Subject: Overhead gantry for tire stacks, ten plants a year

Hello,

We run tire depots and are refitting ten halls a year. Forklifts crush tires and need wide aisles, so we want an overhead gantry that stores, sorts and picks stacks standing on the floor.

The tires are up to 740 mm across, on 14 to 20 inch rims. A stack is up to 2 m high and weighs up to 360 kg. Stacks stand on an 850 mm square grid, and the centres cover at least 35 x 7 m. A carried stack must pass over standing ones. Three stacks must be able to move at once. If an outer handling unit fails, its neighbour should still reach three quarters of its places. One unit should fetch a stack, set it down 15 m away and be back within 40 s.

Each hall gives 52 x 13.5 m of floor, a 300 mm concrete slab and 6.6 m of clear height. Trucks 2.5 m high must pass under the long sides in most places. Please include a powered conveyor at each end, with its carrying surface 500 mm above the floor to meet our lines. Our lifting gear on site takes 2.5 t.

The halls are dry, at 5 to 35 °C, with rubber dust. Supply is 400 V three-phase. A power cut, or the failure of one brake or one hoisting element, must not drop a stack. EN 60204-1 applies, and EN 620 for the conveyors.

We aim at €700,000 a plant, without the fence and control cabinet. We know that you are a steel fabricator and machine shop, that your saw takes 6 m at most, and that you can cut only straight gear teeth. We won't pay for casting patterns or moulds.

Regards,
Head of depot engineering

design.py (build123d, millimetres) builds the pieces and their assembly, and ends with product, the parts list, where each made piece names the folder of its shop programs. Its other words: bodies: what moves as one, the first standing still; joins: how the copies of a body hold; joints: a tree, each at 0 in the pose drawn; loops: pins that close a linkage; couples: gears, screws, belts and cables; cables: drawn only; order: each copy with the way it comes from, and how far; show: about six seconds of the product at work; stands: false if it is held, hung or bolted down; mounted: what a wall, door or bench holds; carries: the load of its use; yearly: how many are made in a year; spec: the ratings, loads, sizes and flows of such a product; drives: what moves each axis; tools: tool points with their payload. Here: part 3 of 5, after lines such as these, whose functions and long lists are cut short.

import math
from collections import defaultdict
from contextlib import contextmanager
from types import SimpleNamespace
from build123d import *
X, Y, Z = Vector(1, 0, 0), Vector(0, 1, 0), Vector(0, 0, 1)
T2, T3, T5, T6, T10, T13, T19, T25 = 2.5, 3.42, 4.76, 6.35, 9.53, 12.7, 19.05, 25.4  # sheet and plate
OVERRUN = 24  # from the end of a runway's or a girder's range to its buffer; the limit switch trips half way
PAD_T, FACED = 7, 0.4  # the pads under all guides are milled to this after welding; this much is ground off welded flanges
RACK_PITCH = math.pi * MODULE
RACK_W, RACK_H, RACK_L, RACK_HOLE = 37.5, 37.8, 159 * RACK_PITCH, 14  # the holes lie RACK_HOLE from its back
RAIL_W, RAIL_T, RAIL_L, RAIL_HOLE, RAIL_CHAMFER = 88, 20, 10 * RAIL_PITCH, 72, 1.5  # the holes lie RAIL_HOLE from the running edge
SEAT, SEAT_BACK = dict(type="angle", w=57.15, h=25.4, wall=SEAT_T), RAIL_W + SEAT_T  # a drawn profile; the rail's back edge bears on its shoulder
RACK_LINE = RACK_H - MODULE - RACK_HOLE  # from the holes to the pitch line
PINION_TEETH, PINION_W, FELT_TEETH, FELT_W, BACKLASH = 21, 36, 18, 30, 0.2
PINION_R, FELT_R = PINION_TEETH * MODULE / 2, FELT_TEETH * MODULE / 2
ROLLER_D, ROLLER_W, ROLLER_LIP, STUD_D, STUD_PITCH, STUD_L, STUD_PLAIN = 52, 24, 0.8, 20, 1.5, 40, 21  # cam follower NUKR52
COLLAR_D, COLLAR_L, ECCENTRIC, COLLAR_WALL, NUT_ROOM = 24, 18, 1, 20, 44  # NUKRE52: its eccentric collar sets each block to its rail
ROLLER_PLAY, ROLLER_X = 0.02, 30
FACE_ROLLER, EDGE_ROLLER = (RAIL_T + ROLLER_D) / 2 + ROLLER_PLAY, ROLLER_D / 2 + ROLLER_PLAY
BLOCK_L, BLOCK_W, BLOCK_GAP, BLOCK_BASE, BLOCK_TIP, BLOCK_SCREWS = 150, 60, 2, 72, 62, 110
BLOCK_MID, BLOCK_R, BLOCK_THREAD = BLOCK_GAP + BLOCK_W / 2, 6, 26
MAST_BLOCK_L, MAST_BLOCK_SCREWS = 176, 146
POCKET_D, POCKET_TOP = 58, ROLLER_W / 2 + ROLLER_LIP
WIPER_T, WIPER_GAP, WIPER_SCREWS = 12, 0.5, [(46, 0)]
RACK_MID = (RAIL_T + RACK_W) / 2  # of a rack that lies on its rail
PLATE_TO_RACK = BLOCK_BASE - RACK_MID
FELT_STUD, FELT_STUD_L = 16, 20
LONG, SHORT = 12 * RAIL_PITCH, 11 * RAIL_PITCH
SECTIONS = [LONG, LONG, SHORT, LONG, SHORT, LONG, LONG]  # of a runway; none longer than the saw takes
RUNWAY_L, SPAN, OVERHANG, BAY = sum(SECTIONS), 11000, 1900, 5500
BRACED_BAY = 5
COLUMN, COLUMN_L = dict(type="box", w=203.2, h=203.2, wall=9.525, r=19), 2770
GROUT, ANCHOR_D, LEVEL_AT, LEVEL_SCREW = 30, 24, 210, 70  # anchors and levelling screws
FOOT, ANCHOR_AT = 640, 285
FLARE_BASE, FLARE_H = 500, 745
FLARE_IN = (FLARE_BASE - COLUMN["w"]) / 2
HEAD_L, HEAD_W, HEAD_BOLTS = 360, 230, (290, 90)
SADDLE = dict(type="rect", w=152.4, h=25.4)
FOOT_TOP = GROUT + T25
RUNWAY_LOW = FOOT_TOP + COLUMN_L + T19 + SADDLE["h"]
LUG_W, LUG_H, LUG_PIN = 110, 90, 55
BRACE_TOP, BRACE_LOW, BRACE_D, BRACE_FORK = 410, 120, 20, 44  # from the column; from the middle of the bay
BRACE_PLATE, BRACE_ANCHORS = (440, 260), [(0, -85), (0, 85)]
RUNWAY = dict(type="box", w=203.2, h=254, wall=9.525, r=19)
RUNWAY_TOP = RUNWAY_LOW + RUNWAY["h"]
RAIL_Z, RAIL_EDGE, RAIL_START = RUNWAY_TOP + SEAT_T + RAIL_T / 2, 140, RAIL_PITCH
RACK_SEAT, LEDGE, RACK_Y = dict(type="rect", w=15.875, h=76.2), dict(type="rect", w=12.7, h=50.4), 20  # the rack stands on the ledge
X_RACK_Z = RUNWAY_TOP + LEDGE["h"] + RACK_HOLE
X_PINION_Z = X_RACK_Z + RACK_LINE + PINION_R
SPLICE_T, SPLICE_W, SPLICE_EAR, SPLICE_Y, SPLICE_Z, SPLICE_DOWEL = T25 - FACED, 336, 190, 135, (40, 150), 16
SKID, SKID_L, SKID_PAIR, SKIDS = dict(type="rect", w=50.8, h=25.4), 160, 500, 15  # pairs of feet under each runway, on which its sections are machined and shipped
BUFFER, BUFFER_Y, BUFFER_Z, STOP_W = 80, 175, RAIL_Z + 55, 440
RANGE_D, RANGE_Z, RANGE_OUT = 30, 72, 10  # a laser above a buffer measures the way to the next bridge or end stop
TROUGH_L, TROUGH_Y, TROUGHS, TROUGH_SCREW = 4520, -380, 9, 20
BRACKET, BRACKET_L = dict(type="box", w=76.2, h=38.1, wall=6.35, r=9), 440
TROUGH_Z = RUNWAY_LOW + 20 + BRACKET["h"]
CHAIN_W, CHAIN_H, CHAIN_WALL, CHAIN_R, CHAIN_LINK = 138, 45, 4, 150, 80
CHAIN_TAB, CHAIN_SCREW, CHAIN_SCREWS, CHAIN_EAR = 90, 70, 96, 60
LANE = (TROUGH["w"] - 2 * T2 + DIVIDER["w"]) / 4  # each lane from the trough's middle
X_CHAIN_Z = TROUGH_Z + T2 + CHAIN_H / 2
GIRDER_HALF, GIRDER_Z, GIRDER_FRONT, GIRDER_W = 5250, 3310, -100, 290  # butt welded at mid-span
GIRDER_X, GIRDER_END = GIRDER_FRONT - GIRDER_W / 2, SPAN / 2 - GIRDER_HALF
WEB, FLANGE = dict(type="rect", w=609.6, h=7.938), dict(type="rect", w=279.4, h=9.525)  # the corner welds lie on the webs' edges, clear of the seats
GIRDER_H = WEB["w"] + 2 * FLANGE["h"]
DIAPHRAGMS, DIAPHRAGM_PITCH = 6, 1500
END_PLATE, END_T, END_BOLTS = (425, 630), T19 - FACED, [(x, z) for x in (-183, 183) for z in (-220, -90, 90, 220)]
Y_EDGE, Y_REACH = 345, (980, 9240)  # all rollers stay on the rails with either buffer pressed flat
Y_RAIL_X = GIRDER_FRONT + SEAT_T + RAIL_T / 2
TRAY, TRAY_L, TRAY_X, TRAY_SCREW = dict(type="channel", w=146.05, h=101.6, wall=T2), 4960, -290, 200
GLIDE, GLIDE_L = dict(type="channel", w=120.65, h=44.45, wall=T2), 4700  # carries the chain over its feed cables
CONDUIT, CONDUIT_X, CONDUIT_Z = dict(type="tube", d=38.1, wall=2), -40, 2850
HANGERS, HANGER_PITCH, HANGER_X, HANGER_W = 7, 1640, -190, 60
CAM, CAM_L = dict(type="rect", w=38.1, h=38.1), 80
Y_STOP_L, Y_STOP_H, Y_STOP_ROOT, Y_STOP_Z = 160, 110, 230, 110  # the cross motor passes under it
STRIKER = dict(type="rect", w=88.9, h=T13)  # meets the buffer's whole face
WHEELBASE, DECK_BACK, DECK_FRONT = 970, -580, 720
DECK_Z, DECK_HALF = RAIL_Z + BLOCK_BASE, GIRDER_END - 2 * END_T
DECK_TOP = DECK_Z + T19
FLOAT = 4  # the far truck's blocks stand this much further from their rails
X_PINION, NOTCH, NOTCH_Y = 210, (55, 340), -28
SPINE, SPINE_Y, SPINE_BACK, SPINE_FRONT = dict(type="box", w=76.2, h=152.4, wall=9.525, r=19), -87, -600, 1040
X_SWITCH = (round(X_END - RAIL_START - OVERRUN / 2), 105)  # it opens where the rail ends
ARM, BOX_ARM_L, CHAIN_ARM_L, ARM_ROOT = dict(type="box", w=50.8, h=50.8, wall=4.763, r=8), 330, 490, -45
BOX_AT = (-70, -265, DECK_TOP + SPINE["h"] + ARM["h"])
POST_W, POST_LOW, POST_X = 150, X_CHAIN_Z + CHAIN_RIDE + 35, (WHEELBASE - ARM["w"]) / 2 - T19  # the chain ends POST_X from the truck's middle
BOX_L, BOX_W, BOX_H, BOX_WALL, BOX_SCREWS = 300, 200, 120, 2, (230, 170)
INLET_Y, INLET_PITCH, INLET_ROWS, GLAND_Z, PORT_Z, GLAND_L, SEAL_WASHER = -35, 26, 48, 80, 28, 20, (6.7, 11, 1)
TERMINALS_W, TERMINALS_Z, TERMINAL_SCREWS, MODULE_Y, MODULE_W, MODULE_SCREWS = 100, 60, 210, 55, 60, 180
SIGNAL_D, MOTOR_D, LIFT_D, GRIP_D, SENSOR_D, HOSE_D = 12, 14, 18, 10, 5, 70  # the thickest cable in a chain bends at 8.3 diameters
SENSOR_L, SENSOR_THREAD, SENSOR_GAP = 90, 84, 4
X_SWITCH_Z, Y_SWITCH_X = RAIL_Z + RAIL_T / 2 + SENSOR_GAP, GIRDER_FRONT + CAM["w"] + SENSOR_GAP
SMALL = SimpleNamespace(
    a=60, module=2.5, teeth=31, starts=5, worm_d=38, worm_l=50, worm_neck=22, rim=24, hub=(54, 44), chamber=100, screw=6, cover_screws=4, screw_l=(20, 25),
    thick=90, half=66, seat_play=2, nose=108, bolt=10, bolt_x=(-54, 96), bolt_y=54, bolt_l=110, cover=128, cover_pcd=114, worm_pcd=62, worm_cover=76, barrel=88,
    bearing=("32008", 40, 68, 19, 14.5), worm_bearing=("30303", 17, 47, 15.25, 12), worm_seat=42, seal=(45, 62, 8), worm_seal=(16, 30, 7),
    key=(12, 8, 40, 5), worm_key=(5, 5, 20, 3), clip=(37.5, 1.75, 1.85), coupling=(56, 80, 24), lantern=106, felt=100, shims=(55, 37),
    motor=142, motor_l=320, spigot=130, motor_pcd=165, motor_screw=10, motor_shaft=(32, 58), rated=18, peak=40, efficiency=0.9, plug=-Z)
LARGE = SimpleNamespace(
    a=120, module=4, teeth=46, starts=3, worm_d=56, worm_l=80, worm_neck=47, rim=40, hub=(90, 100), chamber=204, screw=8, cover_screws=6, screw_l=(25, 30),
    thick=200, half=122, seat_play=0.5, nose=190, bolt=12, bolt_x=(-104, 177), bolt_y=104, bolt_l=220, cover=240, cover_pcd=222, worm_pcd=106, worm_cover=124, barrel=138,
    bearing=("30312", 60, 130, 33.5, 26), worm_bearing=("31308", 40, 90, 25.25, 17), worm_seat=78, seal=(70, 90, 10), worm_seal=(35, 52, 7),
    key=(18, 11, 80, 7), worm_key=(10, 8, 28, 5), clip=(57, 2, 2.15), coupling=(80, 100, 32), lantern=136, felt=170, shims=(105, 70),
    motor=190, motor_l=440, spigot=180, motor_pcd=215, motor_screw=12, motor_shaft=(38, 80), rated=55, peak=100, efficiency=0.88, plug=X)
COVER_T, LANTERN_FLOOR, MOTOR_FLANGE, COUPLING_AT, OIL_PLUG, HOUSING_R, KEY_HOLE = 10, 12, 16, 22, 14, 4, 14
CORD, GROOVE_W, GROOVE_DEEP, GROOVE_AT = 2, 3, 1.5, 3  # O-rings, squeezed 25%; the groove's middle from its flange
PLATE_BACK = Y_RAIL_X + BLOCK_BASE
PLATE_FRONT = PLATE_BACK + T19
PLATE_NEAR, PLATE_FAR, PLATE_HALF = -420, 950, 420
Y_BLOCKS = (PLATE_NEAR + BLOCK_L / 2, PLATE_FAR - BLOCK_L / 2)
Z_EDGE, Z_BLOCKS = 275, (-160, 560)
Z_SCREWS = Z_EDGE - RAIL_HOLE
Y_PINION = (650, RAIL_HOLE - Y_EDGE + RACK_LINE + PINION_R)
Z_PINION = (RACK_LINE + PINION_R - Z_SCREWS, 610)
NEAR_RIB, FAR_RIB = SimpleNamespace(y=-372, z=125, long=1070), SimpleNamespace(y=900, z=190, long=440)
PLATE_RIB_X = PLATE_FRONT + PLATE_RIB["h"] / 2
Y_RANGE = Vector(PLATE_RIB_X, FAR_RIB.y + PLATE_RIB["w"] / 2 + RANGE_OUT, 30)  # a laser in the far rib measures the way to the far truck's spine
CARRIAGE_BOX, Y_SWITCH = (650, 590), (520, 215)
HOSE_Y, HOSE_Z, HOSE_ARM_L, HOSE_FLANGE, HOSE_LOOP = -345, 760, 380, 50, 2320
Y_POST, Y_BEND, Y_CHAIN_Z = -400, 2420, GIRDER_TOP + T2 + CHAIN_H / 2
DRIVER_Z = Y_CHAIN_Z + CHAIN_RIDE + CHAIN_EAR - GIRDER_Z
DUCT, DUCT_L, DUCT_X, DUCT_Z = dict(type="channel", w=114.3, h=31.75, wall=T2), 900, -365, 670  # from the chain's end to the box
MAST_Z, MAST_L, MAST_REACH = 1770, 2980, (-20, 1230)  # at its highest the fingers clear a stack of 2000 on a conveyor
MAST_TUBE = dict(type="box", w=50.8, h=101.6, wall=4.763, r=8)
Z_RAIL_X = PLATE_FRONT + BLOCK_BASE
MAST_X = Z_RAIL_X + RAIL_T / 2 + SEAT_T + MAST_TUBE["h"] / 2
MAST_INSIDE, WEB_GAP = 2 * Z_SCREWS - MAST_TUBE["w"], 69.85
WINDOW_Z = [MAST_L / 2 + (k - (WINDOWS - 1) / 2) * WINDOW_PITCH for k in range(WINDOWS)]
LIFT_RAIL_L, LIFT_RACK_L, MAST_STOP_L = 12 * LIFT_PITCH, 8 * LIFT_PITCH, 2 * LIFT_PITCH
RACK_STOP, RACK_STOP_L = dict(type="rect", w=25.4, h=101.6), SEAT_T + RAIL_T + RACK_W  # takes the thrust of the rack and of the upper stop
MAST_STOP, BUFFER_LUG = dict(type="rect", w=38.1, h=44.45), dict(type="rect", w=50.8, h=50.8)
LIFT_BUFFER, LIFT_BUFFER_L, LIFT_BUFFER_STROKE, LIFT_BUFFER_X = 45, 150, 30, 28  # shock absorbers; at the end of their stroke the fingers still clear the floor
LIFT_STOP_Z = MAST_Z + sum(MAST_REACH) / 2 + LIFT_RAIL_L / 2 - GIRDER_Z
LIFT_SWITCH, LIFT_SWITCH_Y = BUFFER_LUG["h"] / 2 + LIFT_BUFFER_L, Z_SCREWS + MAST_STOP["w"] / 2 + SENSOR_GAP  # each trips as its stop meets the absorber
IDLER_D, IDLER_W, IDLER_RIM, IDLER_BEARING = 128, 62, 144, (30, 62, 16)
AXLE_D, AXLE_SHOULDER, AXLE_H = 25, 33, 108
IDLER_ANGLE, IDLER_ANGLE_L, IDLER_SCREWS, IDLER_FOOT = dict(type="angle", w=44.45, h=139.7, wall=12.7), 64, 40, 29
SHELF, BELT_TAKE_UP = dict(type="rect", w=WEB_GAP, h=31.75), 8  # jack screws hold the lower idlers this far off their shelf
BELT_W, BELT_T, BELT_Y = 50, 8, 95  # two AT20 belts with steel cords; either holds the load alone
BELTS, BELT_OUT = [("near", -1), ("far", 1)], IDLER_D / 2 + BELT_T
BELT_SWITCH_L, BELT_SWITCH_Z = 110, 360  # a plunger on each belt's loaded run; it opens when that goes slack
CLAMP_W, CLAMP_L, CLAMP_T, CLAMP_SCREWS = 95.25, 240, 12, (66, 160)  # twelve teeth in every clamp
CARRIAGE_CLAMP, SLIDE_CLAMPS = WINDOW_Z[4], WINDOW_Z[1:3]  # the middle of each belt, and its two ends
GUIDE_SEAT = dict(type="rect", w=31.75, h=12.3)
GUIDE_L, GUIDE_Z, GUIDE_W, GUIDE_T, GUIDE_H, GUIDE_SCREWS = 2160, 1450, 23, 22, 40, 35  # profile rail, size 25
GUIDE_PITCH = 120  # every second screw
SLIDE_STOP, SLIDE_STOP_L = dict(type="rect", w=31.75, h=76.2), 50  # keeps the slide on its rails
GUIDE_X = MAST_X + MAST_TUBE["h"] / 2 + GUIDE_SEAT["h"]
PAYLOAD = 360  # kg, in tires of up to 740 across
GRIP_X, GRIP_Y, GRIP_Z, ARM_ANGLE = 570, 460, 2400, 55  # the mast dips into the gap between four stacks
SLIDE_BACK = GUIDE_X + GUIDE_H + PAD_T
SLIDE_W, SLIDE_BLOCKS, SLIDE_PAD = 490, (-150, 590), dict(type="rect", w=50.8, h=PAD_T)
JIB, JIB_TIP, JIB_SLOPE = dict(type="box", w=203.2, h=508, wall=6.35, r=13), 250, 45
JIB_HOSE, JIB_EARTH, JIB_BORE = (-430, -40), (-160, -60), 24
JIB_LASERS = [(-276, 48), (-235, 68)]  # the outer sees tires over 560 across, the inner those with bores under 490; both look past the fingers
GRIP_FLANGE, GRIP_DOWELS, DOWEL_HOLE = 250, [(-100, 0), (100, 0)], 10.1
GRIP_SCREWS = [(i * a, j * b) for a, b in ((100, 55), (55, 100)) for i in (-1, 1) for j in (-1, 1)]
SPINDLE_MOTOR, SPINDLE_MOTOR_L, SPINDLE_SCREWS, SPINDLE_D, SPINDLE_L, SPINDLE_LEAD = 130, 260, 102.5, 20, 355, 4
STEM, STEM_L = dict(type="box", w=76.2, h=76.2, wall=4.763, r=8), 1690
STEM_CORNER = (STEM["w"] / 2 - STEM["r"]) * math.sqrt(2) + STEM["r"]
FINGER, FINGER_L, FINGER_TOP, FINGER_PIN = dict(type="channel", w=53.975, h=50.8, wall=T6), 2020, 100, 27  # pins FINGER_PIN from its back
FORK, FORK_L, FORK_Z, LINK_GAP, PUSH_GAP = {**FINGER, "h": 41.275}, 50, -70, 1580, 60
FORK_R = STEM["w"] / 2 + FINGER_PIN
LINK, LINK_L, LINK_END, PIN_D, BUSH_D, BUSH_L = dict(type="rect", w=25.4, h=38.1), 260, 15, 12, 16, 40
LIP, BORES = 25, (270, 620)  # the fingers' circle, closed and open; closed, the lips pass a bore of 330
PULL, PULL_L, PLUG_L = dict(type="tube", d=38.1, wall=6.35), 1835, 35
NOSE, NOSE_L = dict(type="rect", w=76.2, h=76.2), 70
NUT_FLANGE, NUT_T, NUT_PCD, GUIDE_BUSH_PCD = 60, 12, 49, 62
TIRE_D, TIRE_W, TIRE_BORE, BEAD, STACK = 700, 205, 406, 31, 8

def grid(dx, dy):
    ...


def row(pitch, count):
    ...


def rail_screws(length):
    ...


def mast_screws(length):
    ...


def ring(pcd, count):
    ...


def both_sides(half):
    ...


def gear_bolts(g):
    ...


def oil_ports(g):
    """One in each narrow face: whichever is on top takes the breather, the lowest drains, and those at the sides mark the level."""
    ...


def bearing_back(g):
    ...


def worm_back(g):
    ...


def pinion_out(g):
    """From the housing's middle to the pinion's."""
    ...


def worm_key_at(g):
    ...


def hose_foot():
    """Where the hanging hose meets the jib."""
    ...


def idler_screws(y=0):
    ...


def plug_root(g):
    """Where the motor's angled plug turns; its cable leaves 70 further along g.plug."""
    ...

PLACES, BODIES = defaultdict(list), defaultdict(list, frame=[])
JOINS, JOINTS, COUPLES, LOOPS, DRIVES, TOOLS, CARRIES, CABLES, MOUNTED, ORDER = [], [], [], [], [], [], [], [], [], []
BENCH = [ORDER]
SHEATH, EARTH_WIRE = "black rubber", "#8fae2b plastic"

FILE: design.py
class Frame:
    """Axes of a sub-assembly. They may be a mirror image: a piece is placed by two of its axes, and is symmetric along the third."""

    def __init__(self, body, origin=(0, 0, 0), x=X, y=Y, z=Z):
        self.body, self.origin, self.x, self.y, self.z = body, Vector(origin), x, y, z

    def way(self, v):
        v = Vector(v)
        return self.x * v.X + self.y * v.Y + self.z * v.Z

    def point(self, p):
        return self.origin + self.way(p)

    def sub(self, p=(0, 0, 0), x=X, y=Y, z=Z, body=None):
        return Frame(body or self.body, self.point(p), self.way(x), self.way(y), self.way(z))

    def true(self, p=(0, 0, 0), x=None, y=None, z=None):
        """A right-handed frame from one or two of its axes."""
        x, y, z = (v if v is None else self.way(v).normalized() for v in (x, y, z))
        if z is None:
            z = self.z if x is None or y is None else x.cross(y)
        if x is None:
            x = y.cross(z) if y is not None else self.x if abs(self.x.dot(z)) < 1e-6 else self.z
        return Frame(self.body, self.point(p), x, z.cross(x), z)

    def place(self, piece, p=(0, 0, 0), **axes):
        f = self.true(p, **axes)
        PLACES[piece].append(Location(Plane(f.origin, f.x, f.z)))
        BODIES[self.body].append(f"{piece}-{len(PLACES[piece])}")
        return BODIES[self.body][-1]

    def step(self, names, way, travel=150, **more):
        moves = {"path": [self.way(move) for move in way]} if isinstance(way, list) else {"from": self.way(way).normalized(), "travel": travel}
        BENCH[-1].append({"put": list(names), **moves, **more})
        return names

    def put(self, piece, p=(0, 0, 0), way=Z, travel=150, weld=(), press=(), **axes):
        name = self.place(piece, p, **axes)
        self.step([name], way, travel)
        JOINS.extend([[name, other, "weld"] for other in weld] + [[name, other, "press"] for other in press])
        return name

    def thread_in(self, piece, p=(0, 0, 0), **axes):
        """A belt or a chain."""
        name = self.place(piece, p, **axes)
        BENCH[-1].append({"put": [name], "in_place": "threaded"})
        return name

    def pad(self, piece, p, up, along, plate):
        """A pad on the plate's face at p."""
        self.put(piece, Vector(p) + up * (PAD_T / 2), up, 60, x=along, z=up, weld=[plate])

    def seat(self, piece, edge, out, up, beam):
        """A rail's seat on the beam's face; the running edge will lie over the point edge."""
        self.put(piece, Vector(edge) - out * SEAT_BACK, up, y=out, z=up, weld=[beam])

    def screws(self, piece, points, way, travel=160):
        """Screws with their heads at these points, driven in against way."""
        return self.step([self.place(piece, p, z=way) for p in points], way, travel)

    @contextmanager
    def group(self, name, way=Z, travel=500):
        BENCH.append([])
        yield
        steps = BENCH.pop()
        BENCH[-1].append({"group": name, "steps": steps})
        self.step(["@" + name], way, travel)

    def joint(self, name, kind, p, axis, body=None, **more):
        JOINTS.append({"name": name, "type": kind, "on": self.body, "moves": body or name, "at": self.point(p), "axis": self.way(axis), **more})
        return self.sub(body=body or name)

    def route(self, d, *corners):
        """Points of a cable along straight runs, with bends of four diameters."""
        p = [Vector(c) for c in corners]
        ways = [(b - a).normalized() for a, b in zip(p, p[1:])]
        points = [(p[0], ways[0])]
        for corner, before, after in zip(p[1:], ways, ways[1:]):
            back = 4 * d * math.tan(math.radians(before.get_angle(after)) / 2)
            points += [(corner - before * back, before), (corner + after * back, after)]
        return [self.on(*point) for point in points + [(p[-1], ways[-1])]]

    def on(self, p, way):
        return [self.body, self.point(p), self.way(way)]


def cable(d, through, finish=SHEATH):
    CABLES.append({"d": d, "finish": finish, "through": through})


def copies(piece, shape):
    return [place * shape for place in PLACES[piece]]


def set_pins(f, points, piece="Link pin", d=PIN_D, grip=FINGER["w"]):
    pins = f.step([f.place(piece, p + Y * (grip / 2), z=-Y) for p in points], Y, 80)
    clips = f.step([f.place(f"Circlip {d}", p - Y * (grip / 2 + 0.25), z=-Y) for p in points], -Y, 20)
    JOINS.extend([clip, pin, "snap"] for clip, pin in zip(clips, pins))


def set_anchors(f, bed, plate, points):
    """The anchors are bonded 210 deep in the floor; the epoxy grout is poured under the levelled plate."""
    bed = f.place(bed)
    MOUNTED.extend([bed, *f.screws("Floor anchor", points, Z)])
    BENCH[-1].append({"put": [bed], "in_place": "poured"})
    JOINS.append([plate, bed, "glue"])


def set_sensor(f, piece, p, way, seat, side=1, nut="Sensor nut"):
    """A threaded sensor with its face at p. Its lock nut bears seat behind that; both come from the back or, with side -1, from the front."""
    f.put(piece, p, way * side, z=way)
    f.screws(nut, [Vector(p) + way * seat], way * side, SENSOR_L)


def set_earth(f, p, up, toward, screw="Cap screw M6x12"):
    """An earth screw of its own on a bare spot. Gives the end of its lug."""
    f.put("Earth lug", p, up, 30, x=toward, z=up)
    f.screws(screw, [Vector(p) + up], up, 30)
    return Vector(p) + toward * 18 + up * 3


def set_floor_earth(f, p, toward):
    """The lead from a frame to the hall's earth."""
    lug = set_earth(f, p, Z, toward)
    low = Vector(lug.X, lug.Y, SENSOR_D / 2)
    cable(SENSOR_D, f.route(SENSOR_D, lug, lug + toward * 45, low + toward * 45, low + toward * 120), EARTH_WIRE)


def set_column(f, name):
    with f.group(name):
        foot = f.put("Foot plate", (0, 0, GROUT + T25 / 2))
        column = f.put("Column", (0, 0, FOOT_TOP + COLUMN_L / 2), x=Z, y=Y, weld=[foot])
        for out in (X, Y, -X, -Y):
            slope, normal = (Z * FLARE_H - out * FLARE_IN).normalized(), (out * FLARE_H + Z * FLARE_IN).normalized()
            f.put("Flare plate", out * (FLARE_BASE / 2) + Z * FOOT_TOP + normal * (T6 / 2), out, 300, y=slope, z=normal, weld=[foot, column])
        f.put("Head plate", (0, 0, FOOT_TOP + COLUMN_L + T19 / 2), weld=[column])
        f.screws("Levelling screw", [(x, y, LEVEL_SCREW) for x, y in grid(2 * LEVEL_AT, 2 * ANCHOR_AT)], Z)
    set_anchors(f, "Grout bed", foot, grid(2 * ANCHOR_AT, 2 * ANCHOR_AT))


def set_splice_bolts(f, x, before=SPLICE_T):
    for face, thick in ((X, before), (-X, SPLICE_T)):
        f.true((x, 0, RUNWAY_LOW), y=Z, z=face).screws("Bolt M20x50", [(SPLICE_Y, z, -thick) for z in SPLICE_Z], -Z, 60)


def set_runway(f, side, columns):
    """One runway on its columns; y points to the other one. Gives its racks."""
    for k, x in enumerate(columns):
        set_column(f.sub((x, 0, 0)), f"{side} column {k + 1}")
    set_floor_earth(f, (columns[0] + ANCHOR_AT, 0, FOOT_TOP), X)
    bay = columns[BRACED_BAY] + BAY / 2
    brackets = [RUNWAY_L / 2 + x for x in row(TROUGH_L / 2, 2 * TROUGHS + 1)] if side == "near" else []
    lugs, splices = [bay + x for x in row(BAY - 2 * BRACE_TOP, 2)], [sum(SECTIONS[:k]) for k in range(len(SECTIONS))]
    skids = [RUNWAY_L / 2 + x + dx for x in row(RUNWAY_L / (SKIDS + 1), SKIDS) for dx in row(SKID_PAIR, 2)]
    skids = [x for x in skids if all(abs(x - other) > room for others, room in ((columns, HEAD_L / 2 + 40), (lugs, 130), (splices, 120)) for other in others)]
    start = 0
    for k, length in enumerate(SECTIONS):
        middle = start + length / 2
        tube, rail_seat, rack_seat, ledge = (name if length == LONG else "Short " + name.lower() for name in ("Runway tube", "Rail seat", "Rack seat", "Rack ledge"))
        here = lambda xs: [x for x in xs if start <= x < start + length]
        with f.group(f"{side} runway section {k + 1}"):
            tube = f.put(tube, (middle, 0, RUNWAY_LOW + RUNWAY["h"] / 2))
            flanges = [f.put("Splice flange", (middle + end * (length - SPLICE_T) / 2, 0, RUNWAY_LOW), X * end, y=Z, z=X * end, weld=[tube]) for end in (-1, 1)]
            f.put(rack_seat, (middle, RACK_Y - (RACK_W + RACK_SEAT["w"]) / 2, RUNWAY_TOP + RACK_SEAT["h"] / 2), weld=[tube])
            f.put(ledge, (middle, RACK_Y - (RACK_W - LEDGE["w"]) / 2, RUNWAY_TOP + LEDGE["h"] / 2), weld=[tube])
            for out in (-Y, Y):
                f.seat(rail_seat, Vector(middle, 0, RUNWAY_TOP) + out * RAIL_EDGE, out, Z, tube)
            for x in here(skids):
                f.put("Runway skid", (x, 0, RUNWAY_LOW - SKID["h"] / 2), -Z, x=Y, weld=[tube])
            for x in here(columns):
                f.put("Saddle", (x, 0, RUNWAY_LOW - SADDLE["h"] / 2), -Z, weld=[tube])
            for x in here(lugs):
                f.put("Brace lug", (x, 0, RUNWAY_LOW), -Z, x=X, y=-Z, weld=[tube])
            for x in here(brackets):
                f.put("Trough bracket", (x, -(RUNWAY["w"] + BRACKET_L) / 2, TROUGH_Z - BRACKET["h"] / 2), -Y, x=-Y, weld=[tube])
        if k:  # a saddle may reach under the section before
            BENCH[-1].pop()
            f.step([f"@{side} runway section {k + 1}"], [X * 60, Z * 500])
            dowels = f.screws("Splice dowel", [(start - 20, y, RUNWAY_LOW + sum(SPLICE_Z) / 2) for y in row(2 * SPLICE_Y, 2)], X, 60)
            JOINS.extend([dowel, flanges[0], "press"] for dowel in dowels)
            set_splice_bolts(f, start)
        f.screws("Bolt M20x40", [(x + dx, y, FOOT_TOP + COLUMN_L) for x in here(columns) for dx, y in grid(*HEAD_BOLTS)], -Z)
        start += length
    for end in (f, f.sub((RUNWAY_L, 0, 0), x=-X)):
        end.put("End stop", (-T25 / 2, 0, RUNWAY_LOW), -X, y=Z, z=X)
        set_splice_bolts(end, 0, T25)
        end.screws("Buffer", [(0, y, BUFFER_Z) for y in (-BUFFER_Y, BUFFER_Y)], X)

    with f.group(f"{side} brace foot"):
        plate = f.put("Brace plate", (bay, 0, GROUT + T25 / 2))
        for x in row(2 * BRACE_LOW, 2):
            f.put("Brace lug", (bay + x, 0, FOOT_TOP), x=X, y=Z, weld=[plate])
    set_anchors(f.sub((bay, 0, 0)), "Brace grout bed", plate, BRACE_ANCHORS)
    for out in (-1, 1):
        ends = Vector(bay + out * BRACE_LOW, 0, FOOT_TOP + LUG_PIN), Vector(bay + out * (BAY / 2 - BRACE_TOP), 0, RUNWAY_LOW - LUG_PIN)
        f.put("Tension rod", (ends[0] + ends[1]) / 2, [X * (110 * out), Y * 500], y=Y, z=ends[1] - ends[0])
        set_pins(f, ends, "Brace pin", BRACE_D, BRACE_FORK)

    guided = RUNWAY_L - 2 * RAIL_START
    along = lambda pitch: [RUNWAY_L / 2 + x for x in row(pitch, guided / pitch)]
    for x in along(RAIL_L):
        f.step([f.place("Flat rail", (x, out * RAIL_EDGE, RAIL_Z), y=Y * out) for out in (-1, 1)], Z)
        f.screws("Rail screw", [(x + dx, y, RAIL_Z + RAIL_T / 2) for dx in rail_screws(RAIL_L) for y in row(2 * (RAIL_EDGE - RAIL_HOLE), 2)], Z)
    racks = []
    for x in along(RACK_L):
        rack = f.true((x, RACK_Y, X_RACK_Z + RACK_LINE), x=X)
        racks.append((rack.put("Rack"), rack))
        f.screws("Cap screw M10x50", [(x + dx, RACK_Y + RACK_W / 2, X_RACK_Z) for dx in rail_screws(RACK_L)], Y)
    return racks


def set_roller_block(f, p, out, base, wiped, free, edge_roller=True, piece="Roller block"):
    """A block on the rail edge at p; out points away from the rail, base to its plate, wiped to the end with the wiper, free to where it comes from.
    The edge roller is set in the play of the block's screws, the outer face roller by its eccentric. Gives the places of the screws."""
    b, name = f.true(p, y=out, z=base), f"{piece.lower()} {len(PLACES[piece]) + 1}"
    long, pitch, heads = (BLOCK_L, BLOCK_SCREWS, BLOCK_BASE + T19) if piece == "Roller block" else (MAST_BLOCK_L, MAST_BLOCK_SCREWS, -BLOCK_TIP)
    rollers = [((-ROLLER_X, BLOCK_GAP, FACE_ROLLER), -Y)] + [((ROLLER_X, EDGE_ROLLER, POCKET_TOP), -Z)] * edge_roller
    end = round(b.x.dot(f.way(wiped)))
    with f.group(name, [out * (ROLLER_W + 1), free * 500]):
        b.put(piece)
        for at, way in rollers:
            b.screws("Track roller", [at], way)
        b.put("Eccentric roller", (-ROLLER_X - ECCENTRIC, BLOCK_GAP, -FACE_ROLLER), -Y, x=X, z=-Y)
        b.screws("Roller nut", [(-ROLLER_X - ECCENTRIC, BLOCK_GAP + COLLAR_WALL, -FACE_ROLLER)], Y)
        b.put("Rail wiper", (end * (long + WIPER_T) / 2, 0, 0), X * end)
        b.screws("Cap screw M5x20", [(end * (long / 2 + WIPER_T), y, z) for y, z in WIPER_SCREWS], X * end)
    return [Vector(p) + out * BLOCK_MID + base * heads + wiped * x for x in row(pitch, 2)]


def in_mesh(racks, centre, radius, axis, travel):
    """For a pinion at centre: the rack that it meets, the way one of its teeth points, and its degrees about axis for each mm that it travels."""
    name, rack = min(racks, key=lambda r: (r[1].origin - centre).length)
    length = LIFT_RACK_L if name.startswith("Lift") else RACK_L
    turn = (-length / 2 - (centre - rack.origin).dot(rack.x)) % RACK_PITCH / radius
    return name, rack.x * math.sin(turn) - rack.z * math.cos(turn), math.degrees(axis.cross(rack.z).dot(travel) / radius)

def set_drive(f, g, name, joint, pinion, back, worm, motor, plug, felt, racks, travel, speed):
    """Worm gear unit, servo motor and felt pinion. back points from the pinion to the housing, worm to the worm, motor to the motor,
    plug to the motor's plug, felt to the felt pinion; travel is the way the pinion goes along its rack. Gives the end of the motor's plug."""
    piece = lambda kind: kind if g is SMALL else "Lift " + kind.lower()
    h = f.true(Vector(pinion) + back * pinion_out(g), x=worm, y=motor)
    local = lambda v: Vector(v.dot(h.x), v.dot(h.y), v.dot(h.z))
    rack, tooth, ratio = in_mesh(racks, f.point(pinion), PINION_R, h.z, f.way(travel))
    rear, tooth, axis = local(f.way(back)), local(tooth), X * g.a
    out, spin = h.joint(f"{name} pinion", "hinge", (0, 0, 0), Z), h.joint(f"{name} worm", "hinge", axis, Y)
    short, long = (f"Cap screw M{g.screw}x{length}" for length in g.screw_l)
    cover_screws = lambda side: h.screws(short, [Vector(*p) + side * (g.thick / 2 + COVER_T) for p in ring(g.cover_pcd, g.cover_screws)], side)
    round_worm = lambda pcd, y: [(g.a + x, y, z) for x, z in ring(pcd, 4)]

    def bearing(kind, turning, shaft, p, way):
        rings = h.step([h.place(piece(kind + " cup"), p, z=-way), turning.place(piece(kind + " cone"), p, z=-way)], way if kind == "Worm bearing" else rear, 200)
        JOINS.append([rings[1], shaft, "press"])
        return rings[0]

    def seal(kind, face, way):
        h.put(piece(kind + " ring"), face - way * GROOVE_AT, -way, 40, z=way)

    with h.group(f"{name} gear unit", rear if g is SMALL else [rear * 84, X * -400], 300):
        h.put(piece("Gear housing"))
        with h.group(f"{name} output", -rear, 250):
            shaft = out.put(piece("Pinion shaft"), -rear * (pinion_out(g) + PINION_W / 2), x=tooth, z=rear)
            with h.group(f"{name} output cover", rear, 250):
                cover = h.put(piece("Output cover"), -rear * (g.thick / 2 + COVER_T), x=X, z=rear)
                h.put(piece("Output seal"), -rear * (g.thick / 2 + COVER_T - 1), -rear, z=rear, press=[cover])
                seal("Cover", -rear * (g.thick / 2), -rear)
            JOINS.append([bearing("Output bearing", out, shaft, -rear * bearing_back(g), -rear), cover, "press"])
            out.put(piece("Wheel key"), tooth * (g.bearing[1] / 2 - g.key[3]), tooth, x=Z, z=tooth)
            wheel = out.put(piece("Worm wheel"), -Z * (g.hub[1] / 2), rear, x=tooth, z=Z, press=[shaft])
            cup = bearing("Output bearing", out, shaft, rear * bearing_back(g), rear)
            out.put(f"Circlip {g.bearing[1]}", rear * bearing_back(g), rear, z=rear)
        cover_screws(-rear)
        h.put(piece("Output shim"), rear * bearing_back(g), rear, z=rear)
        with h.group(f"{name} blind cover", rear, 150):
            h.put(piece("Blind cover"), rear * (g.thick / 2 + COVER_T), rear, x=X, z=-rear, press=[cup])
            seal("Cover", rear * (g.thick / 2), rear)
        cover_screws(rear)
        screw = spin.put(piece("Worm"), axis - Y * worm_back(g), Y, 300, x=X, z=Y)  # it is screwed in through the wheel's throat
        for end in (Y, -Y):
            bearing("Worm bearing", spin, screw, axis + end * worm_back(g), end)
        h.put(piece("Worm shim"), axis - Y * worm_back(g), -Y, z=-Y)
        with h.group(f"{name} worm cover", -Y, 150):
            h.put(piece("Worm cover"), axis - Y * (g.half + COVER_T), -Y, x=X, z=Y)
            seal("Worm", axis - Y * g.half, -Y)
        h.screws(short, round_worm(g.worm_pcd, -g.half - COVER_T), -Y)
        for at, way in oil_ports(g):  # polyglycol oil, ISO VG 220
            h.screws("Breather" if h.way(way).Z > 0.5 else "Oil plug", [at], way, 40)
        with h.group(f"{name} motor flange", Y):
            flange = h.put(piece("Motor flange"), axis + Y * worm_back(g), Y, x=X, z=Y)
            h.put(piece("Input seal"), axis + Y * (worm_back(g) + g.worm_seal[2] + 5), -Y, z=-Y, press=[flange])
            seal("Worm", axis + Y * g.half, Y)
        h.screws(long, round_worm(g.worm_pcd, g.half + LANTERN_FLOOR), Y)
        spin.put(piece("Worm key"), axis + Y * worm_key_at(g) + X * (g.worm_seal[0] / 2 - g.worm_key[3]), [X * 8, Y * 150], x=Y, z=X)
        coupling = spin.put(piece("Coupling"), axis + Y * (g.half + COUPLING_AT), Y, x=X, z=Y)
        face = axis + Y * (g.half + g.lantern)
        case = h.true(face, x=local(f.way(plug)), z=Y)
        servo = h.step([case.place(piece("Servo motor")), spin.place(piece("Servo rotor"), face, z=Y)], Y)
        JOINS.extend([[coupling, screw, "clamp"], [coupling, servo[1], "clamp"]])
        h.screws(f"Cap screw M{g.motor_screw}x30", round_worm(g.motor_pcd, g.half + g.lantern + MOTOR_FLANGE), Y)
    h.screws(f"Cap screw M{g.bolt}x{g.bolt_l}", [Vector(*p) + rear * (g.thick / 2) for p in gear_bolts(g)], rear)
    COUPLES.extend([{"follows": out.body, "drive": joint, "ratio": ratio, "between": [shaft, rack]},
                    {"follows": spin.body, "drive": out.body, "ratio": -g.teeth / g.starts, "between": [screw, wheel], "unit": True}])
    newtons = g.teeth / g.starts * g.efficiency * 1000 / PINION_R
    DRIVES.append({"joint": joint, "by": servo, "rated": round(g.rated * newtons), "peak": round(g.peak * newtons), "speed": speed, "brake": True})

    w = Frame(f.body, f.point(Vector(pinion) + felt * g.felt) + racks[0][1].z * (FELT_R - PINION_R))
    rack, tooth, ratio = in_mesh(racks, w.origin, FELT_R, h.z, f.way(travel))
    oiler = w.joint(f"{name} felt pinion", "hinge", (0, 0, 0), h.z)
    pair = w.step([oiler.place("Felt pinion", x=tooth, z=h.z), w.place("Felt axle", x=tooth, z=f.way(back))], -f.way(back), FELT_STUD_L + 5)
    w.put("Lubricator", f.way(back) * (PLATE_TO_RACK + FELT_STUD_L), f.way(back), x=tooth, z=f.way(back))
    COUPLES.append({"follows": oiler.body, "drive": joint, "ratio": ratio, "between": [pair[0], rack]})
    end = case.point(plug_root(g) + g.plug * 70) - f.origin
    return Vector(end.dot(f.x), end.dot(f.y), end.dot(f.z))


def set_box(f, piece):
    f.put(piece, x=X, y=Y, z=Z)
    f.step([f.place("Seal washer", (x, y, BOX_WALL)) for x, y in grid(*BOX_SCREWS)], Z)
    f.screws("Cap screw M6x12", [(x, y, BOX_WALL + SEAL_WASHER[2]) for x, y in grid(*BOX_SCREWS)], Z)
    f.put("Terminal rail", (0, INLET_Y, 0))
    f.put("IO module", (0, MODULE_Y, 12))
    f.screws("Cap screw M5x12", [(x, y, 16) for x, y in both_sides([(TERMINAL_SCREWS / 2, INLET_Y), (MODULE_SCREWS / 2, MODULE_Y)])], Z)
    f.put(piece.removeprefix("Left ").capitalize() + " lid", (0, 0, BOX_H))


def from_bend(b):
    """The way along the runway from the bend of a bridge's chain to its ends."""
    return 1 if b.x > b.bend else -1


def set_truck(f, b, side, racks):
    """An end truck; the near one guides the bridge sideways, the far one floats."""
    deck, edge = ("Truck deck", RAIL_EDGE) if side == "near" else ("Far truck deck", RAIL_EDGE + FLOAT)
    screws = [p for x, y in grid(2, 2) for p in set_roller_block(f, (x * WHEELBASE / 2, y * edge, RAIL_Z), Y * y, Z, X * x, Z, side == "near")]
    with f.group(f"{side} truck {b.n}"):
        deck = f.put(deck, (0, 0, DECK_Z + T19 / 2), x=X, y=Y)
        for x, y in grid(WHEELBASE, 2 * (edge + BLOCK_MID)):
            f.pad("Block pad", (x, y, DECK_Z), -Z, X, deck)
        f.put("Gear bracket", (X_PINION, RACK_Y + PLATE_TO_RACK + T19 / 2, X_PINION_Z), x=X, y=Z, weld=[deck])
        spine = f.put("Truck spine", ((SPINE_BACK + SPINE_FRONT) / 2, SPINE_Y, DECK_TOP + SPINE["h"] / 2), weld=[deck])
        for x, way in ((SPINE_BACK, -1), (SPINE_FRONT, 1)):
            f.put("Bumper", (x + way * T25 / 2, 0, BUFFER_Z), X * way, x=Y * (way * b.hand), y=Z, weld=[spine])
        gussets = [f.put("Truck gusset", (GIRDER_X + x, DECK_HALF, DECK_TOP), Z, 450, x=-Y, y=Z, weld=[deck, spine]) for x in row(GIRDER_W - WEB["h"], 2)]
        f.put("Truck cheek", (GIRDER_X, DECK_HALF + END_T / 2, GIRDER_Z), Y, y=Z, z=Y, weld=[deck, *gussets])
        if side == "near":
            for x in row(BOX_SCREWS[0], 2):
                f.put("Box arm", (BOX_AT[0] + x, ARM_ROOT - BOX_ARM_L / 2, BOX_AT[2] - ARM["h"] / 2), x=Y, weld=[spine])
            away = from_bend(b) * b.hand
            arm = f.put("Chain arm", (away * WHEELBASE / 2, ARM_ROOT - CHAIN_ARM_L / 2, BOX_AT[2] - ARM["h"] / 2), x=Y, weld=[spine])
            f.put("Chain post", (away * (POST_X + T19 / 2), TROUGH_Y + b.lane * LANE, POST_LOW), X * -away, x=Y, y=Z, weld=[arm])
        plug = set_drive(f, SMALL, f"{side} travel {b.n}", f"travel {b.n}", (X_PINION, RACK_Y, X_PINION_Z), Y, X, Z, -X, -X, racks, X * b.hand, 2500)
        f.screws("Buffer", [(SPINE_BACK - T25, y, BUFFER_Z) for y in (-BUFFER_Y, BUFFER_Y)], -X)
        if side == "near":
            set_sensor(f, "Limit switch", (*X_SWITCH, X_SWITCH_Z), Z, DECK_TOP - X_SWITCH_Z)
    f.screws("Cap screw M16x45", screws, Z)
    return plug


def set_girder(f, b):
    """The welded box girder with its rails and racks. Gives the racks."""
    g, halves, room = f.sub((0, SPAN / 2, GIRDER_Z)), (-1, 1), STRIKER["h"] + OVERRUN + BUFFER
    stops = [(Y_REACH[0] + PLATE_NEAR - room - SPAN / 2, 1), (Y_REACH[1] + PLATE_FAR + room - SPAN / 2, -1)]

    def plates(piece, x, z, way, onto, **axes):
        made = []
        for k, end in enumerate(halves):
            made.append(g.put(piece, (x, end * GIRDER_HALF / 2, z), way, 400, x=Y * -end, weld=made + [part[k] for part in onto], **axes))
        return made

    with g.group(f"girder {b.n}", Z, 1200):
        bottom = plates("Bottom flange", GIRDER_X, (FLANGE["h"] - GIRDER_H) / 2, Z, [], y=X)
        back = plates("Girder web", GIRDER_X - (GIRDER_W - WEB["h"]) / 2, 0, Z, [bottom], y=Z)
        for y in row(DIAPHRAGM_PITCH, DIAPHRAGMS):
            g.put("Diaphragm", (GIRDER_X, y, 0), X, 400, x=X, y=Z, weld=[bottom[y > 0], back[y > 0]])
        front = plates("Girder web", GIRDER_FRONT - WEB["h"] / 2, 0, X, [bottom], y=Z)
        top = plates("Top flange", GIRDER_X, (GIRDER_H - FLANGE["h"]) / 2, Z, [back, front], y=X)
        for k, end in enumerate(halves):
            g.put("Girder end plate", (GIRDER_X, end * (GIRDER_HALF + END_T / 2), 0), Y * end, y=Z, z=Y * end, weld=[bottom[k], back[k], front[k], top[k]])
            for out in (-Z, Z):
                g.seat("Girder seat", Vector(GIRDER_FRONT, end * RAIL_L / 2) + out * Y_EDGE, out, X, front[k])
            tray = g.put("Chain tray", (TRAY_X, end * TRAY_L / 2, GIRDER_H / 2), x=Y * -end, weld=[top[k]])
            if end < 0:
                g.put("Glide channel", (TRAY_X, GLIDE_L / 2 - TRAY_L + 10, GIRDER_H / 2 + T2 + GLIDE["h"]), x=Y, z=-Z, weld=[tray])
            g.put("Carriage stop", (GIRDER_FRONT, stops[k][0] + end * T19 / 2, Y_STOP_Z), X, x=X, y=Z, weld=[front[k]])
            g.put("Switch flag", (GIRDER_FRONT + CAM["w"] / 2, Y_REACH[k] + Y_SWITCH[0] - SPAN / 2 + end * (CAM_L + OVERRUN) / 2, Y_SWITCH[1]), X, x=Y, weld=[front[k]])
        hangers = [g.put("Conduit hanger", (CONDUIT_X, y, CONDUIT_Z - GIRDER_Z), -Z, x=X, y=Z, weld=[bottom[y > 0]]) for y in row(HANGER_PITCH, HANGERS)]
        conduits = [g.put("Conduit", (CONDUIT_X, end * RAIL_L / 2, CONDUIT_Z - GIRDER_Z), Y * end, RAIL_L + 400, x=Y, weld=hangers[::-end][:HANGERS // 2]) for end in halves]
        for end, conduit in zip(halves, conduits):
            g.put("Grommet", (CONDUIT_X, end * (RAIL_L - 1), CONDUIT_Z - GIRDER_Z), [Y * (40 * end), Z * -300], z=Y * end, press=[conduit])
        for y, way in stops:
            g.screws("Buffer", [(PLATE_BACK + T19 / 2, y, Y_STOP_Z)], Y * way)
        for end in halves:
            g.step([g.place("Flat rail", (Y_RAIL_X, end * RAIL_L / 2, up * Y_EDGE), y=Z * up, z=X) for up in (-1, 1)], X)
        screws = rail_screws(2 * RAIL_L)
        g.screws("Rail screw", [(Y_RAIL_X + RAIL_T / 2, y, Y_EDGE - RAIL_HOLE) for y in screws], X)
        racks = []
        for y in row(RACK_L, 2 * RAIL_L / RACK_L):
            rack = g.true((Y_RAIL_X + RACK_MID, y, RAIL_HOLE - Y_EDGE + RACK_LINE), y=X)
            racks.append((rack.put("Rack", way=Y), rack))
        g.screws("Cap screw M10x70", [(Y_RAIL_X + RAIL_T / 2 + RACK_W, y, RAIL_HOLE - Y_EDGE) for y in screws], X)
    for end in halves:
        g.screws("Bolt M16x35", [(GIRDER_X + x, end * GIRDER_HALF, z) for x, z in END_BOLTS], Y * -end, 60)
    return racks


def set_idler(at, name, inward, take_up):
    """One idler in its two brackets; z points away from its shelf. The jack screws push it out against its belt, and the cap screws lock it."""
    wheel = at.joint(name, "hinge", (0, 0, 0), Y)
    with at.group(name + " unit", [Z * 15, inward * 33.5, X * 200]):
        idler = wheel.put("Idler", (0, -IDLER_W / 2, 0), z=Y)
        axle = at.place("Idler axle", (0, -AXLE_SHOULDER - IDLER_ANGLE["wall"], 0), z=Y)
        for side in (-Y, Y):
            p = side * ((IDLER_W - IDLER_BEARING[2]) / 2)
            rings = at.step([wheel.place("Idler bearing outer", p, z=Y), at.place("Idler bearing inner", p, z=Y)], side)
            JOINS.extend([[rings[0], idler, "press"], [rings[1], axle, "press"]])
            if side != Y:
                at.step([axle], Y)
        for side in (-Y, Y):
            at.put("Idler bracket", side * AXLE_SHOULDER - Z * AXLE_H, side, y=side, z=Z, press=[axle])
    if take_up:
        at.screws("Belt jack screw", [(0, y, 30 - take_up - AXLE_H) for y in row(2 * (AXLE_SHOULDER + IDLER_FOOT), 2)], Z)
    at.screws("Cap screw M10x40", [(x, y, IDLER_ANGLE["wall"] - AXLE_H) for x, y in idler_screws()], Z)
    return idler


def set_mast(m, slide, n):
    """The first stage of the telescope, from the middle of its lower end. Gives its rack and each belt's idlers."""
    rail_x, tube = Z_RAIL_X - MAST_X, MAST_TUBE["h"] / 2
    rack = m.true((rail_x - RACK_MID, RACK_LINE - Z_SCREWS, LIFT_RAIL_L - LIFT_RACK_L / 2), y=X, z=Y)
    tubes = [m.put("Mast tube", (0, -Z_SCREWS, MAST_L / 2), x=Z, y=Y)]
    web = m.put("Mast web", (-(WEB_GAP + T3) / 2, 0, MAST_L / 2), Y, x=Z, y=Y, weld=tubes)
    tubes.append(m.put("Mast tube", (0, Z_SCREWS, MAST_L / 2), Y, x=Z, y=Y, weld=[web]))
    ends = [(WINDOW_Z[0], -1, "lower", BELT_TAKE_UP), (WINDOW_Z[-1], 1, "upper", 0)]
    shelves = [m.put("Idler shelf", (0, 0, z - out * (AXLE_H + take_up + SHELF["h"] / 2)), X, x=Y, y=X, weld=tubes + [web]) for z, out, _, take_up in ends]
    m.put("Mast web", ((WEB_GAP + T3) / 2, 0, MAST_L / 2), X, x=Z, y=Y, weld=tubes + shelves)
    for side, name in zip((-1, 1), tubes):
        m.seat("Mast seat", (-tube, side * Z_EDGE, LIFT_RAIL_L / 2), Y * side, -X, name)
        m.put("Guide seat", (tube + GUIDE_SEAT["h"] / 2, side * Z_SCREWS, GUIDE_Z), X, x=Z, z=X, weld=[name])
        m.put("Rack stop", (-tube - RACK_STOP_L / 2, side * Z_SCREWS, LIFT_RAIL_L + RACK_STOP["h"] / 2), -X, weld=[name])
        m.put("Slide stop", (tube + SLIDE_STOP_L / 2, side * Z_SCREWS, GUIDE_Z - (GUIDE_L + SLIDE_STOP["h"]) / 2 - 15), X, weld=[name])
    m.step([m.place("Mast rail", (rail_x, side * Z_EDGE, LIFT_RAIL_L / 2), y=Y * side, z=-X) for side in (-1, 1)], -X)
    levels = [LIFT_RAIL_L / 2 + z for z in mast_screws(LIFT_RAIL_L)]
    racked, stopped = [z for z in levels if z > LIFT_RAIL_L - LIFT_RACK_L], levels[:2] + levels[-2:]
    face = rail_x - RAIL_T / 2
    m.screws("Rail screw", [(face, side * Z_SCREWS, z) for side, taken in ((-1, racked), (1, stopped)) for z in levels if z not in taken], -X)
    name = rack.put("Lift rack", way=-Y)
    m.screws("Cap screw M10x70", [(face - RACK_W, -Z_SCREWS, z) for z in racked], -X)
    m.step([m.place("Mast stop", (face - MAST_STOP["h"] / 2, Z_SCREWS, LIFT_RAIL_L / 2 + z), x=Z, y=Y) for z in row(LIFT_RAIL_L - MAST_STOP_L, 2)], -X)
    m.screws("Cap screw M10x75", [(face - MAST_STOP["h"], Z_SCREWS, z) for z in stopped], -X)
    for y in (-Z_SCREWS, Z_SCREWS):
        m.step([m.place("Profile rail", (GUIDE_X - MAST_X, y, GUIDE_Z), x=Z, z=X)], X)
        m.screws("Cap screw M6x20", [(GUIDE_X - MAST_X + GUIDE_T - 9, y, GUIDE_Z + z) for z in row(GUIDE_PITCH, GUIDE_L / GUIDE_PITCH)], X)
        slide.step([slide.place("Profile carriage", (GUIDE_X, y, z), x=Z, z=X) for z in SLIDE_BLOCKS], Z, 2600)
    return [(name, rack)], [[set_idler(m.sub((0, side * BELT_Y, z), z=Z * out), f"{belt} {end} idler {n}", Y * -side, take_up) for z, out, end, take_up in ends] for belt, side in BELTS]


def link_pose(bore):
    """How far a link reaches out and down when the fingers' corners lie on this circle."""
    out = math.sqrt(bore ** 2 - FINGER["w"] ** 2) / 2 - FINGER_PIN - FORK_R
    return out, math.sqrt(LINK_L ** 2 - out ** 2)


def grip_stroke(b, bore):
    return 2 * (link_pose(b.bore)[1] - link_pose(bore)[1])


def set_link(f, link, a, b):
    with f.group(link.body + " with bushes", X, 400):
        bar = link.put("Link", (a + b) / 2, x=b - a, z=Y)
        bushes = link.step([link.place("Link bush", p, z=Y) for p in (a, b)], Y)
        JOINS.extend([bush, bar, "press"] for bush in bushes)


def set_gripper(g, b):
    """Four fingers on parallel links. The spindle lifts the pull tube, whose nose spreads them."""
    out, down = link_pose(b.bore)
    pull = g.joint(f"grip {b.n}", "slide", (0, 0, -T19 - STEM_L), Z, body=f"pull tube {b.n}", range=[grip_stroke(b, bore) for bore in BORES])
    nose_z, stem_end = FORK_Z - LINK_GAP - PUSH_GAP - 2 * down, -T19 - STEM_L - T13
    tube_z = nose_z + NOSE_L / 2 + PLUG_L
    nut_z = tube_z + PULL_L + PLUG_L
    ways, lips = [(X, Y), (Y, -X), (-X, -Y), (-Y, X)], []
    with g.group(f"gripper {b.n}", [Z * -30, X * 900]):
        flange = g.put("Stem flange", (0, 0, -T19 / 2))
        stem = g.put("Stem", (0, 0, -T19 - STEM_L / 2), -Z, x=Z, y=Y, weld=[flange])
        g.put("Stem end", (0, 0, stem_end + T13 / 2), -Z, weld=[stem])
        for x, _ in ways:
            for z in (FORK_Z, FORK_Z - LINK_GAP):
                g.put("Fork", x * (STEM["w"] / 2) + Z * z, x, x=Z, z=x, weld=[stem])
        for corner in ((x + y).normalized() for x, y in ways):
            g.put("Stem gusset", corner * STEM_CORNER - Z * T19, corner, x=corner, y=Z, weld=[flange, stem])
        g.put("Guide bush", (0, 0, stem_end - 6), -Z)
        g.screws("Cap screw M5x16", [(x, y, stem_end - 6) for x, y in ring(GUIDE_BUSH_PCD, 4)], -Z)
        with g.group(f"pull tube with nut {b.n}", Z, 2300):
            tube = pull.put("Pull tube", (0, 0, tube_z + PULL_L / 2), x=Z, y=Y)
            pull.put("Pull end", (0, 0, tube_z - PLUG_L / 2), -Z, x=Z, y=Y, weld=[tube])
            pull.put("Pull flange", (0, 0, tube_z + PULL_L), weld=[tube])
            nut = pull.put("Spindle nut", (0, 0, nut_z))
            pull.screws("Cap screw M5x20", [(x, y, nut_z + NUT_T) for x, y in ring(NUT_PCD, 4)], Z)
        with g.group(f"nose {b.n}", -Z):
            nose = pull.put("Nose", (0, 0, nose_z), x=Z, y=Y)
            for x, _ in ways:
                pull.put("Fork", x * (NOSE["w"] / 2) + Z * nose_z, x, x=Z, z=x, weld=[nose])
        pull.screws("Cap screw M16x100", [(0, 0, nose_z - NOSE_L / 2)], -Z)
        for k, (x, y) in enumerate(ways):
            s, p, name = g.sub(x=x, y=y), pull.sub(x=x, y=y), f"{b.n}{'abcd'[k]}"
            roots = [Vector(FORK_R, 0, z) for z in (FORK_Z, FORK_Z - LINK_GAP, nose_z)]
            tips = [root + Vector(out, 0, way * down) for root, way in zip(roots, (-1, -1, 1))]
            links = [on.joint(f"{kind} link {name}", "hinge", root, Y) for on, kind, root in zip((s, s, p), ("upper", "lower", "push"), roots)]
            for link, root, tip in zip(links, roots, tips):
                set_link(s, link, root, tip)
            set_pins(s, roots[:2])
            set_pins(p, roots[2:])
            finger = links[0].joint(f"finger {name}", "hinge", tips[0], Y)
            back = tips[0] + Vector(FINGER_PIN, 0, FINGER_TOP)
            with s.group(f"finger {name} with lip", X):
                bar = finger.put("Finger", back - Z * (FINGER_L / 2), x=Z, z=-X)
                lips.append(finger.put("Finger lip", back - Z * (FINGER_L + T10 / 2), -Z, weld=[bar]))
                finger.put("Lip wedge", back - Z * (FINGER_L + T10), -Z, x=X, y=Z, weld=lips[-1:])
            set_pins(finger, tips)
            LOOPS.extend({"between": [link.body, finger.body], "at": s.point(tip), "axis": s.y} for link, tip in zip(links[1:], tips[1:]))
    g.screws("Cap screw M12x35", [(x, y, -T19) for x, y in GRIP_SCREWS], -Z)
    floor = T19 + JIB["wall"]
    rotor = g.joint(f"spindle {b.n}", "hinge", (0, 0, floor), Z)
    motor = g.step([g.place("Spindle motor", (0, 0, floor)), rotor.place("Spindle", (0, 0, floor))], Z, 900)
    g.screws("Cap screw M8x30", [(x, y, floor + 12) for x, y in grid(SPINDLE_SCREWS, SPINDLE_SCREWS)], Z)
    COUPLES.append({"follows": rotor.body, "drive": f"grip {b.n}", "ratio": -360 / SPINDLE_LEAD, "between": [motor[1], nut], "unit": True})
    DRIVES.append({"joint": f"grip {b.n}", "by": motor, "rated": 8000, "peak": 12000, "speed": 100, "brake": True})
    if b.bore < TIRE_BORE:
        g.put("Gripped tires", (0, 0, -GRIP_Z), -Z, 500)
    TOOLS.append({"on": stem, "at": g.point((0, 0, -T19 - STEM_L)), "payload_kg": PAYLOAD})
    CARRIES.append({"on": lips, "newtons": round(9.81 * PAYLOAD)})


def set_anchor(f, piece, p, out, plate):
    """A belt's anchor on its plate, with the clamp that waits for the belt."""
    f.put(piece, p, out, x=Z, z=-out, weld=[plate])
    f.put("Belt clamp", p, out, x=Y, z=out)


def set_slide(s, b):
    """The second stage of the telescope with its jib. Gives the gripper's frame."""
    g = s.sub((GRIP_X, GRIP_Y, 0), X.rotate(Axis.Z, ARM_ANGLE), Y.rotate(Axis.Z, ARM_ANGLE))
    with s.group(f"slide with jib {b.n}", X):
        plate = s.put("Slide plate", (SLIDE_BACK + T13 / 2, 0, 0), x=Y, y=Z)
        for y in (-Z_SCREWS, Z_SCREWS):
            for z in SLIDE_BLOCKS:
                s.pad("Slide pad", (SLIDE_BACK, y, z), -X, Z, plate)
        for _, side in BELTS:
            for z in SLIDE_CLAMPS:
                set_anchor(s, "Slide anchor", (MAST_X + BELT_OUT, side * BELT_Y, MAST_Z + z - GRIP_Z), -X, plate)
        jib = g.place("Jib" if b.hand > 0 else "Left jib", (0, 0, T19 + JIB["h"] / 2))
        s.step([jib], X)
        JOINS.append([jib, plate, "weld"])
        pad = g.put("Gripper pad", (0, 0, T19 / 2), -Z, weld=[jib])
        JOINS.extend([dowel, pad, "press"] for dowel in g.screws("Dowel", [(x, y, 18) for x, y in GRIP_DOWELS], -Z))
        g.screws("Hose flange", [(*JIB_HOSE, T19)], -Z)
        for p in JIB_LASERS:
            set_sensor(g, "Stack sensor", (*p, -20), Z, 20 + T19, side=-1)
    s.screws("Cap screw M6x25", [(SLIDE_BACK + T13, y + dy, z + dz) for y in (-Z_SCREWS, Z_SCREWS) for z in SLIDE_BLOCKS for dy, dz in grid(GUIDE_SCREWS, GUIDE_SCREWS)], X)
    return g


def set_carriage(f, b, racks):
    """Carriage, telescope and gripper. Gives their frames and the plugs of the two motors."""
    c = f.joint(f"cross {b.n}", "slide", (Y_RAIL_X, b.y, GIRDER_Z), Y, body=f"carriage {b.n}", range=[y - b.y for y in Y_REACH]).sub((0, b.y, GIRDER_Z))
    m = c.joint(f"lift {b.n}", "slide", (Z_RAIL_X, 0, 0), Z, body=f"mast {b.n}", range=MAST_REACH).sub((MAST_X, 0, MAST_Z - GIRDER_Z))
    s = m.joint(f"telescope {b.n}", "slide", (GUIDE_X - MAST_X, 0, GUIDE_Z), Z, body=f"slide {b.n}", range=MAST_REACH).sub((-MAST_X, 0, GRIP_Z - MAST_Z))
    COUPLES.append({"follows": f"telescope {b.n}", "drive": f"lift {b.n}", "ratio": 1, "cable": True})
    screws = [p for y, end in zip(Y_BLOCKS, (-Y, Y)) for up in (1, -1) for p in set_roller_block(c, (Y_RAIL_X, y, up * Y_EDGE), Z * up, X, end, X)]
    with c.group(f"carriage with mast {b.n}", X, 900):
        plate = c.put("Carriage plate", (PLATE_BACK + T19 / 2, 0, 0), x=Y, y=Z)
        for y in Y_BLOCKS:
            for z in row(2 * (Y_EDGE + BLOCK_MID), 2):
                c.pad("Block pad", (PLATE_BACK, y, z), -X, Y, plate)
        for z in Z_BLOCKS:
            for y in row(2 * (Z_EDGE + BLOCK_MID), 2):
                c.pad("Mast block pad", (PLATE_FRONT, y, z), X, Z, plate)
        c.pad("Block pad", (PLATE_FRONT, Z_EDGE + BLOCK_MID, LIFT_STOP_Z), X, Z, plate)
        for piece, rib in (("Near rib", NEAR_RIB), ("Far rib", FAR_RIB)):
            c.put(piece, (PLATE_RIB_X, rib.y, rib.z), X, x=Z, z=X, weld=[plate])
        for y, out in ((PLATE_NEAR, -1), (PLATE_FAR, 1)):
            c.put("Striker", (PLATE_BACK + T19 / 2, y + out * STRIKER["h"] / 2, Y_STOP_Z), Y * out, x=X, y=Z, weld=[plate])
        c.put("Buffer lug", (PLATE_FRONT, Z_SCREWS, LIFT_STOP_Z), X, weld=[plate])
        for z in row(2 * LIFT_SWITCH, 2):
            c.put("Sensor lug", (PLATE_FRONT, LIFT_SWITCH_Y + 20, LIFT_STOP_Z + z), X, x=X, y=Z, weld=[plate])
        c.put("Hose arm", (PLATE_FRONT + HOSE_ARM_L / 2, HOSE_Y, HOSE_Z), X, x=X, z=-Z, weld=[plate])
        driver = c.put("Chain driver", (TRAY_X, Y_POST - T10 / 2, DRIVER_Z), -X, x=X, y=Z, weld=[plate])
        c.put("Cable duct", (DUCT_X, Y_POST - T10 + DUCT_L / 2, DUCT_Z), x=Y, weld=[driver])
        for _, side in BELTS:
            set_anchor(c, "Belt anchor", (MAST_X - BELT_OUT, side * BELT_Y, MAST_Z + CARRIAGE_CLAMP - GIRDER_Z), X, plate)
        c.put("Grommet", (PLATE_BACK, HOSE_Y, HOSE_Z), -X, z=-X, press=[plate])
        for up in (Z, -Z):
            c.screws("Lift buffer", [Vector(PLATE_FRONT + LIFT_BUFFER_X, Z_SCREWS, LIFT_STOP_Z) + up * (BUFFER_LUG["h"] / 2)], up)
        for z in row(2 * LIFT_SWITCH, 2):
            set_sensor(c, "Limit switch", (PLATE_FRONT + PORT_Z, LIFT_SWITCH_Y, LIFT_STOP_Z + z), Y, 20 + T6 / 2)
        for _, side in BELTS:
            set_sensor(c, "Belt switch", (MAST_X - BELT_OUT, side * BELT_Y, BELT_SWITCH_Z), -X, MAST_X - BELT_OUT - PLATE_BACK)
        set_sensor(c, "Limit switch", (Y_SWITCH_X, *Y_SWITCH), X, PLATE_FRONT - Y_SWITCH_X)
        set_sensor(c, "Range sensor", Y_RANGE, -Y, RANGE_OUT, side=-1, nut="Range sensor nut")
        cross = set_drive(c, SMALL, f"cross {b.n}", f"cross {b.n}", (Y_RAIL_X + RACK_MID, *Y_PINION), X, Z, Y, Z, -Y, racks, Y, 3000)
        BENCH.append([])
        rack, idlers = set_mast(m, s, b.n)
        mast = {"group": f"mast with rails {b.n}", "steps": BENCH.pop()}
        lift = set_drive(c, LARGE, f"lift {b.n}", f"lift {b.n}", (Z_RAIL_X - RACK_MID, *Z_PINION), -X, -Z, Y, Z, Z, rack, -Z, 750)
        BENCH[-1].append(mast)
        m.step(["@" + mast["group"]], X, 500)
        front = [p for z in Z_BLOCKS for side in (-1, 1) for p in set_roller_block(c, (Z_RAIL_X, side * Z_EDGE, z), Y * side, -X, Z * math.copysign(1, z), X, piece="Mast block")]
        c.put("Rail brake", (Z_RAIL_X, Z_EDGE, LIFT_STOP_Z), Y, y=Y, z=-X)
        c.screws("Cap screw M16x150", front + [(Z_RAIL_X + BLOCK_TIP, Z_EDGE + BLOCK_MID, LIFT_STOP_Z + z) for z in row(BLOCK_SCREWS, 2)], X, 200)
        c.screws("Hose flange", [(hose_foot().X, HOSE_Y, HOSE_Z - ARM["h"] / 2)], -Z)
    c.screws("Cap screw M16x45", screws, X)
    g = set_slide(s, b)
    r = BELT_OUT - 1.5
    for (name, side), wheels in zip(BELTS, idlers):
        loop = m.sub((0, side * BELT_Y, 0))
        fast, drawn = loop.sub(body=c.body), loop.sub(body=s.body)
        belt = loop.thread_in("Lift belt", (0, 0, MAST_L / 2), x=Z, z=Y)
        COUPLES.append({"follows": f"{name} lower idler {b.n}", "drive": f"{name} upper idler {b.n}", "between": wheels, "belt": belt})
        for on, way, levels in ((fast, 1, [CARRIAGE_CLAMP]), (drawn, -1, SLIDE_CLAMPS)):
            on.screws("Cap screw M8x30", [(way * (CLAMP_T - IDLER_D / 2), y, z + dz) for z in levels for y, dz in grid(*CLAMP_SCREWS)], X * way)
        for z, end, up in ((WINDOW_Z[0], SLIDE_CLAMPS[0], -Z), (WINDOW_Z[-1], SLIDE_CLAMPS[1], Z)):
            cable(2, [fast.on((-r, 0, CARRIAGE_CLAMP), up), loop.on((-r, 0, z), up), loop.on(Z * z + up * r, X), loop.on((r, 0, z), -up), drawn.on((r, 0, end), -up)], "steel")
    set_gripper(g, b)
    return c, m, g, cross, lift


def feed_of(b):
    return FLOOR.sub((RUNWAY_L / 2 + row(TROUGH_L, TROUGHS + 1)[b.feed], TROUGH_Y + b.lane * LANE, X_CHAIN_Z), X * from_bend(b))


def set_feed(b):
    f = feed_of(b)
    f.put("Chain fixed end")
    f.put("Base connector", (0, 0, -CHAIN_H / 2))
    f.screws("Cap screw M6x20", [(CHAIN_SCREW, y, 2 * CHAIN_WALL - CHAIN_H / 2) for y in row(CHAIN_SCREWS, 2)], Z)
    f.screws("Lock nut M6", [(CHAIN_SCREW, y, -CHAIN_H / 2 - T2) for y in row(CHAIN_SCREWS, 2)], -Z)
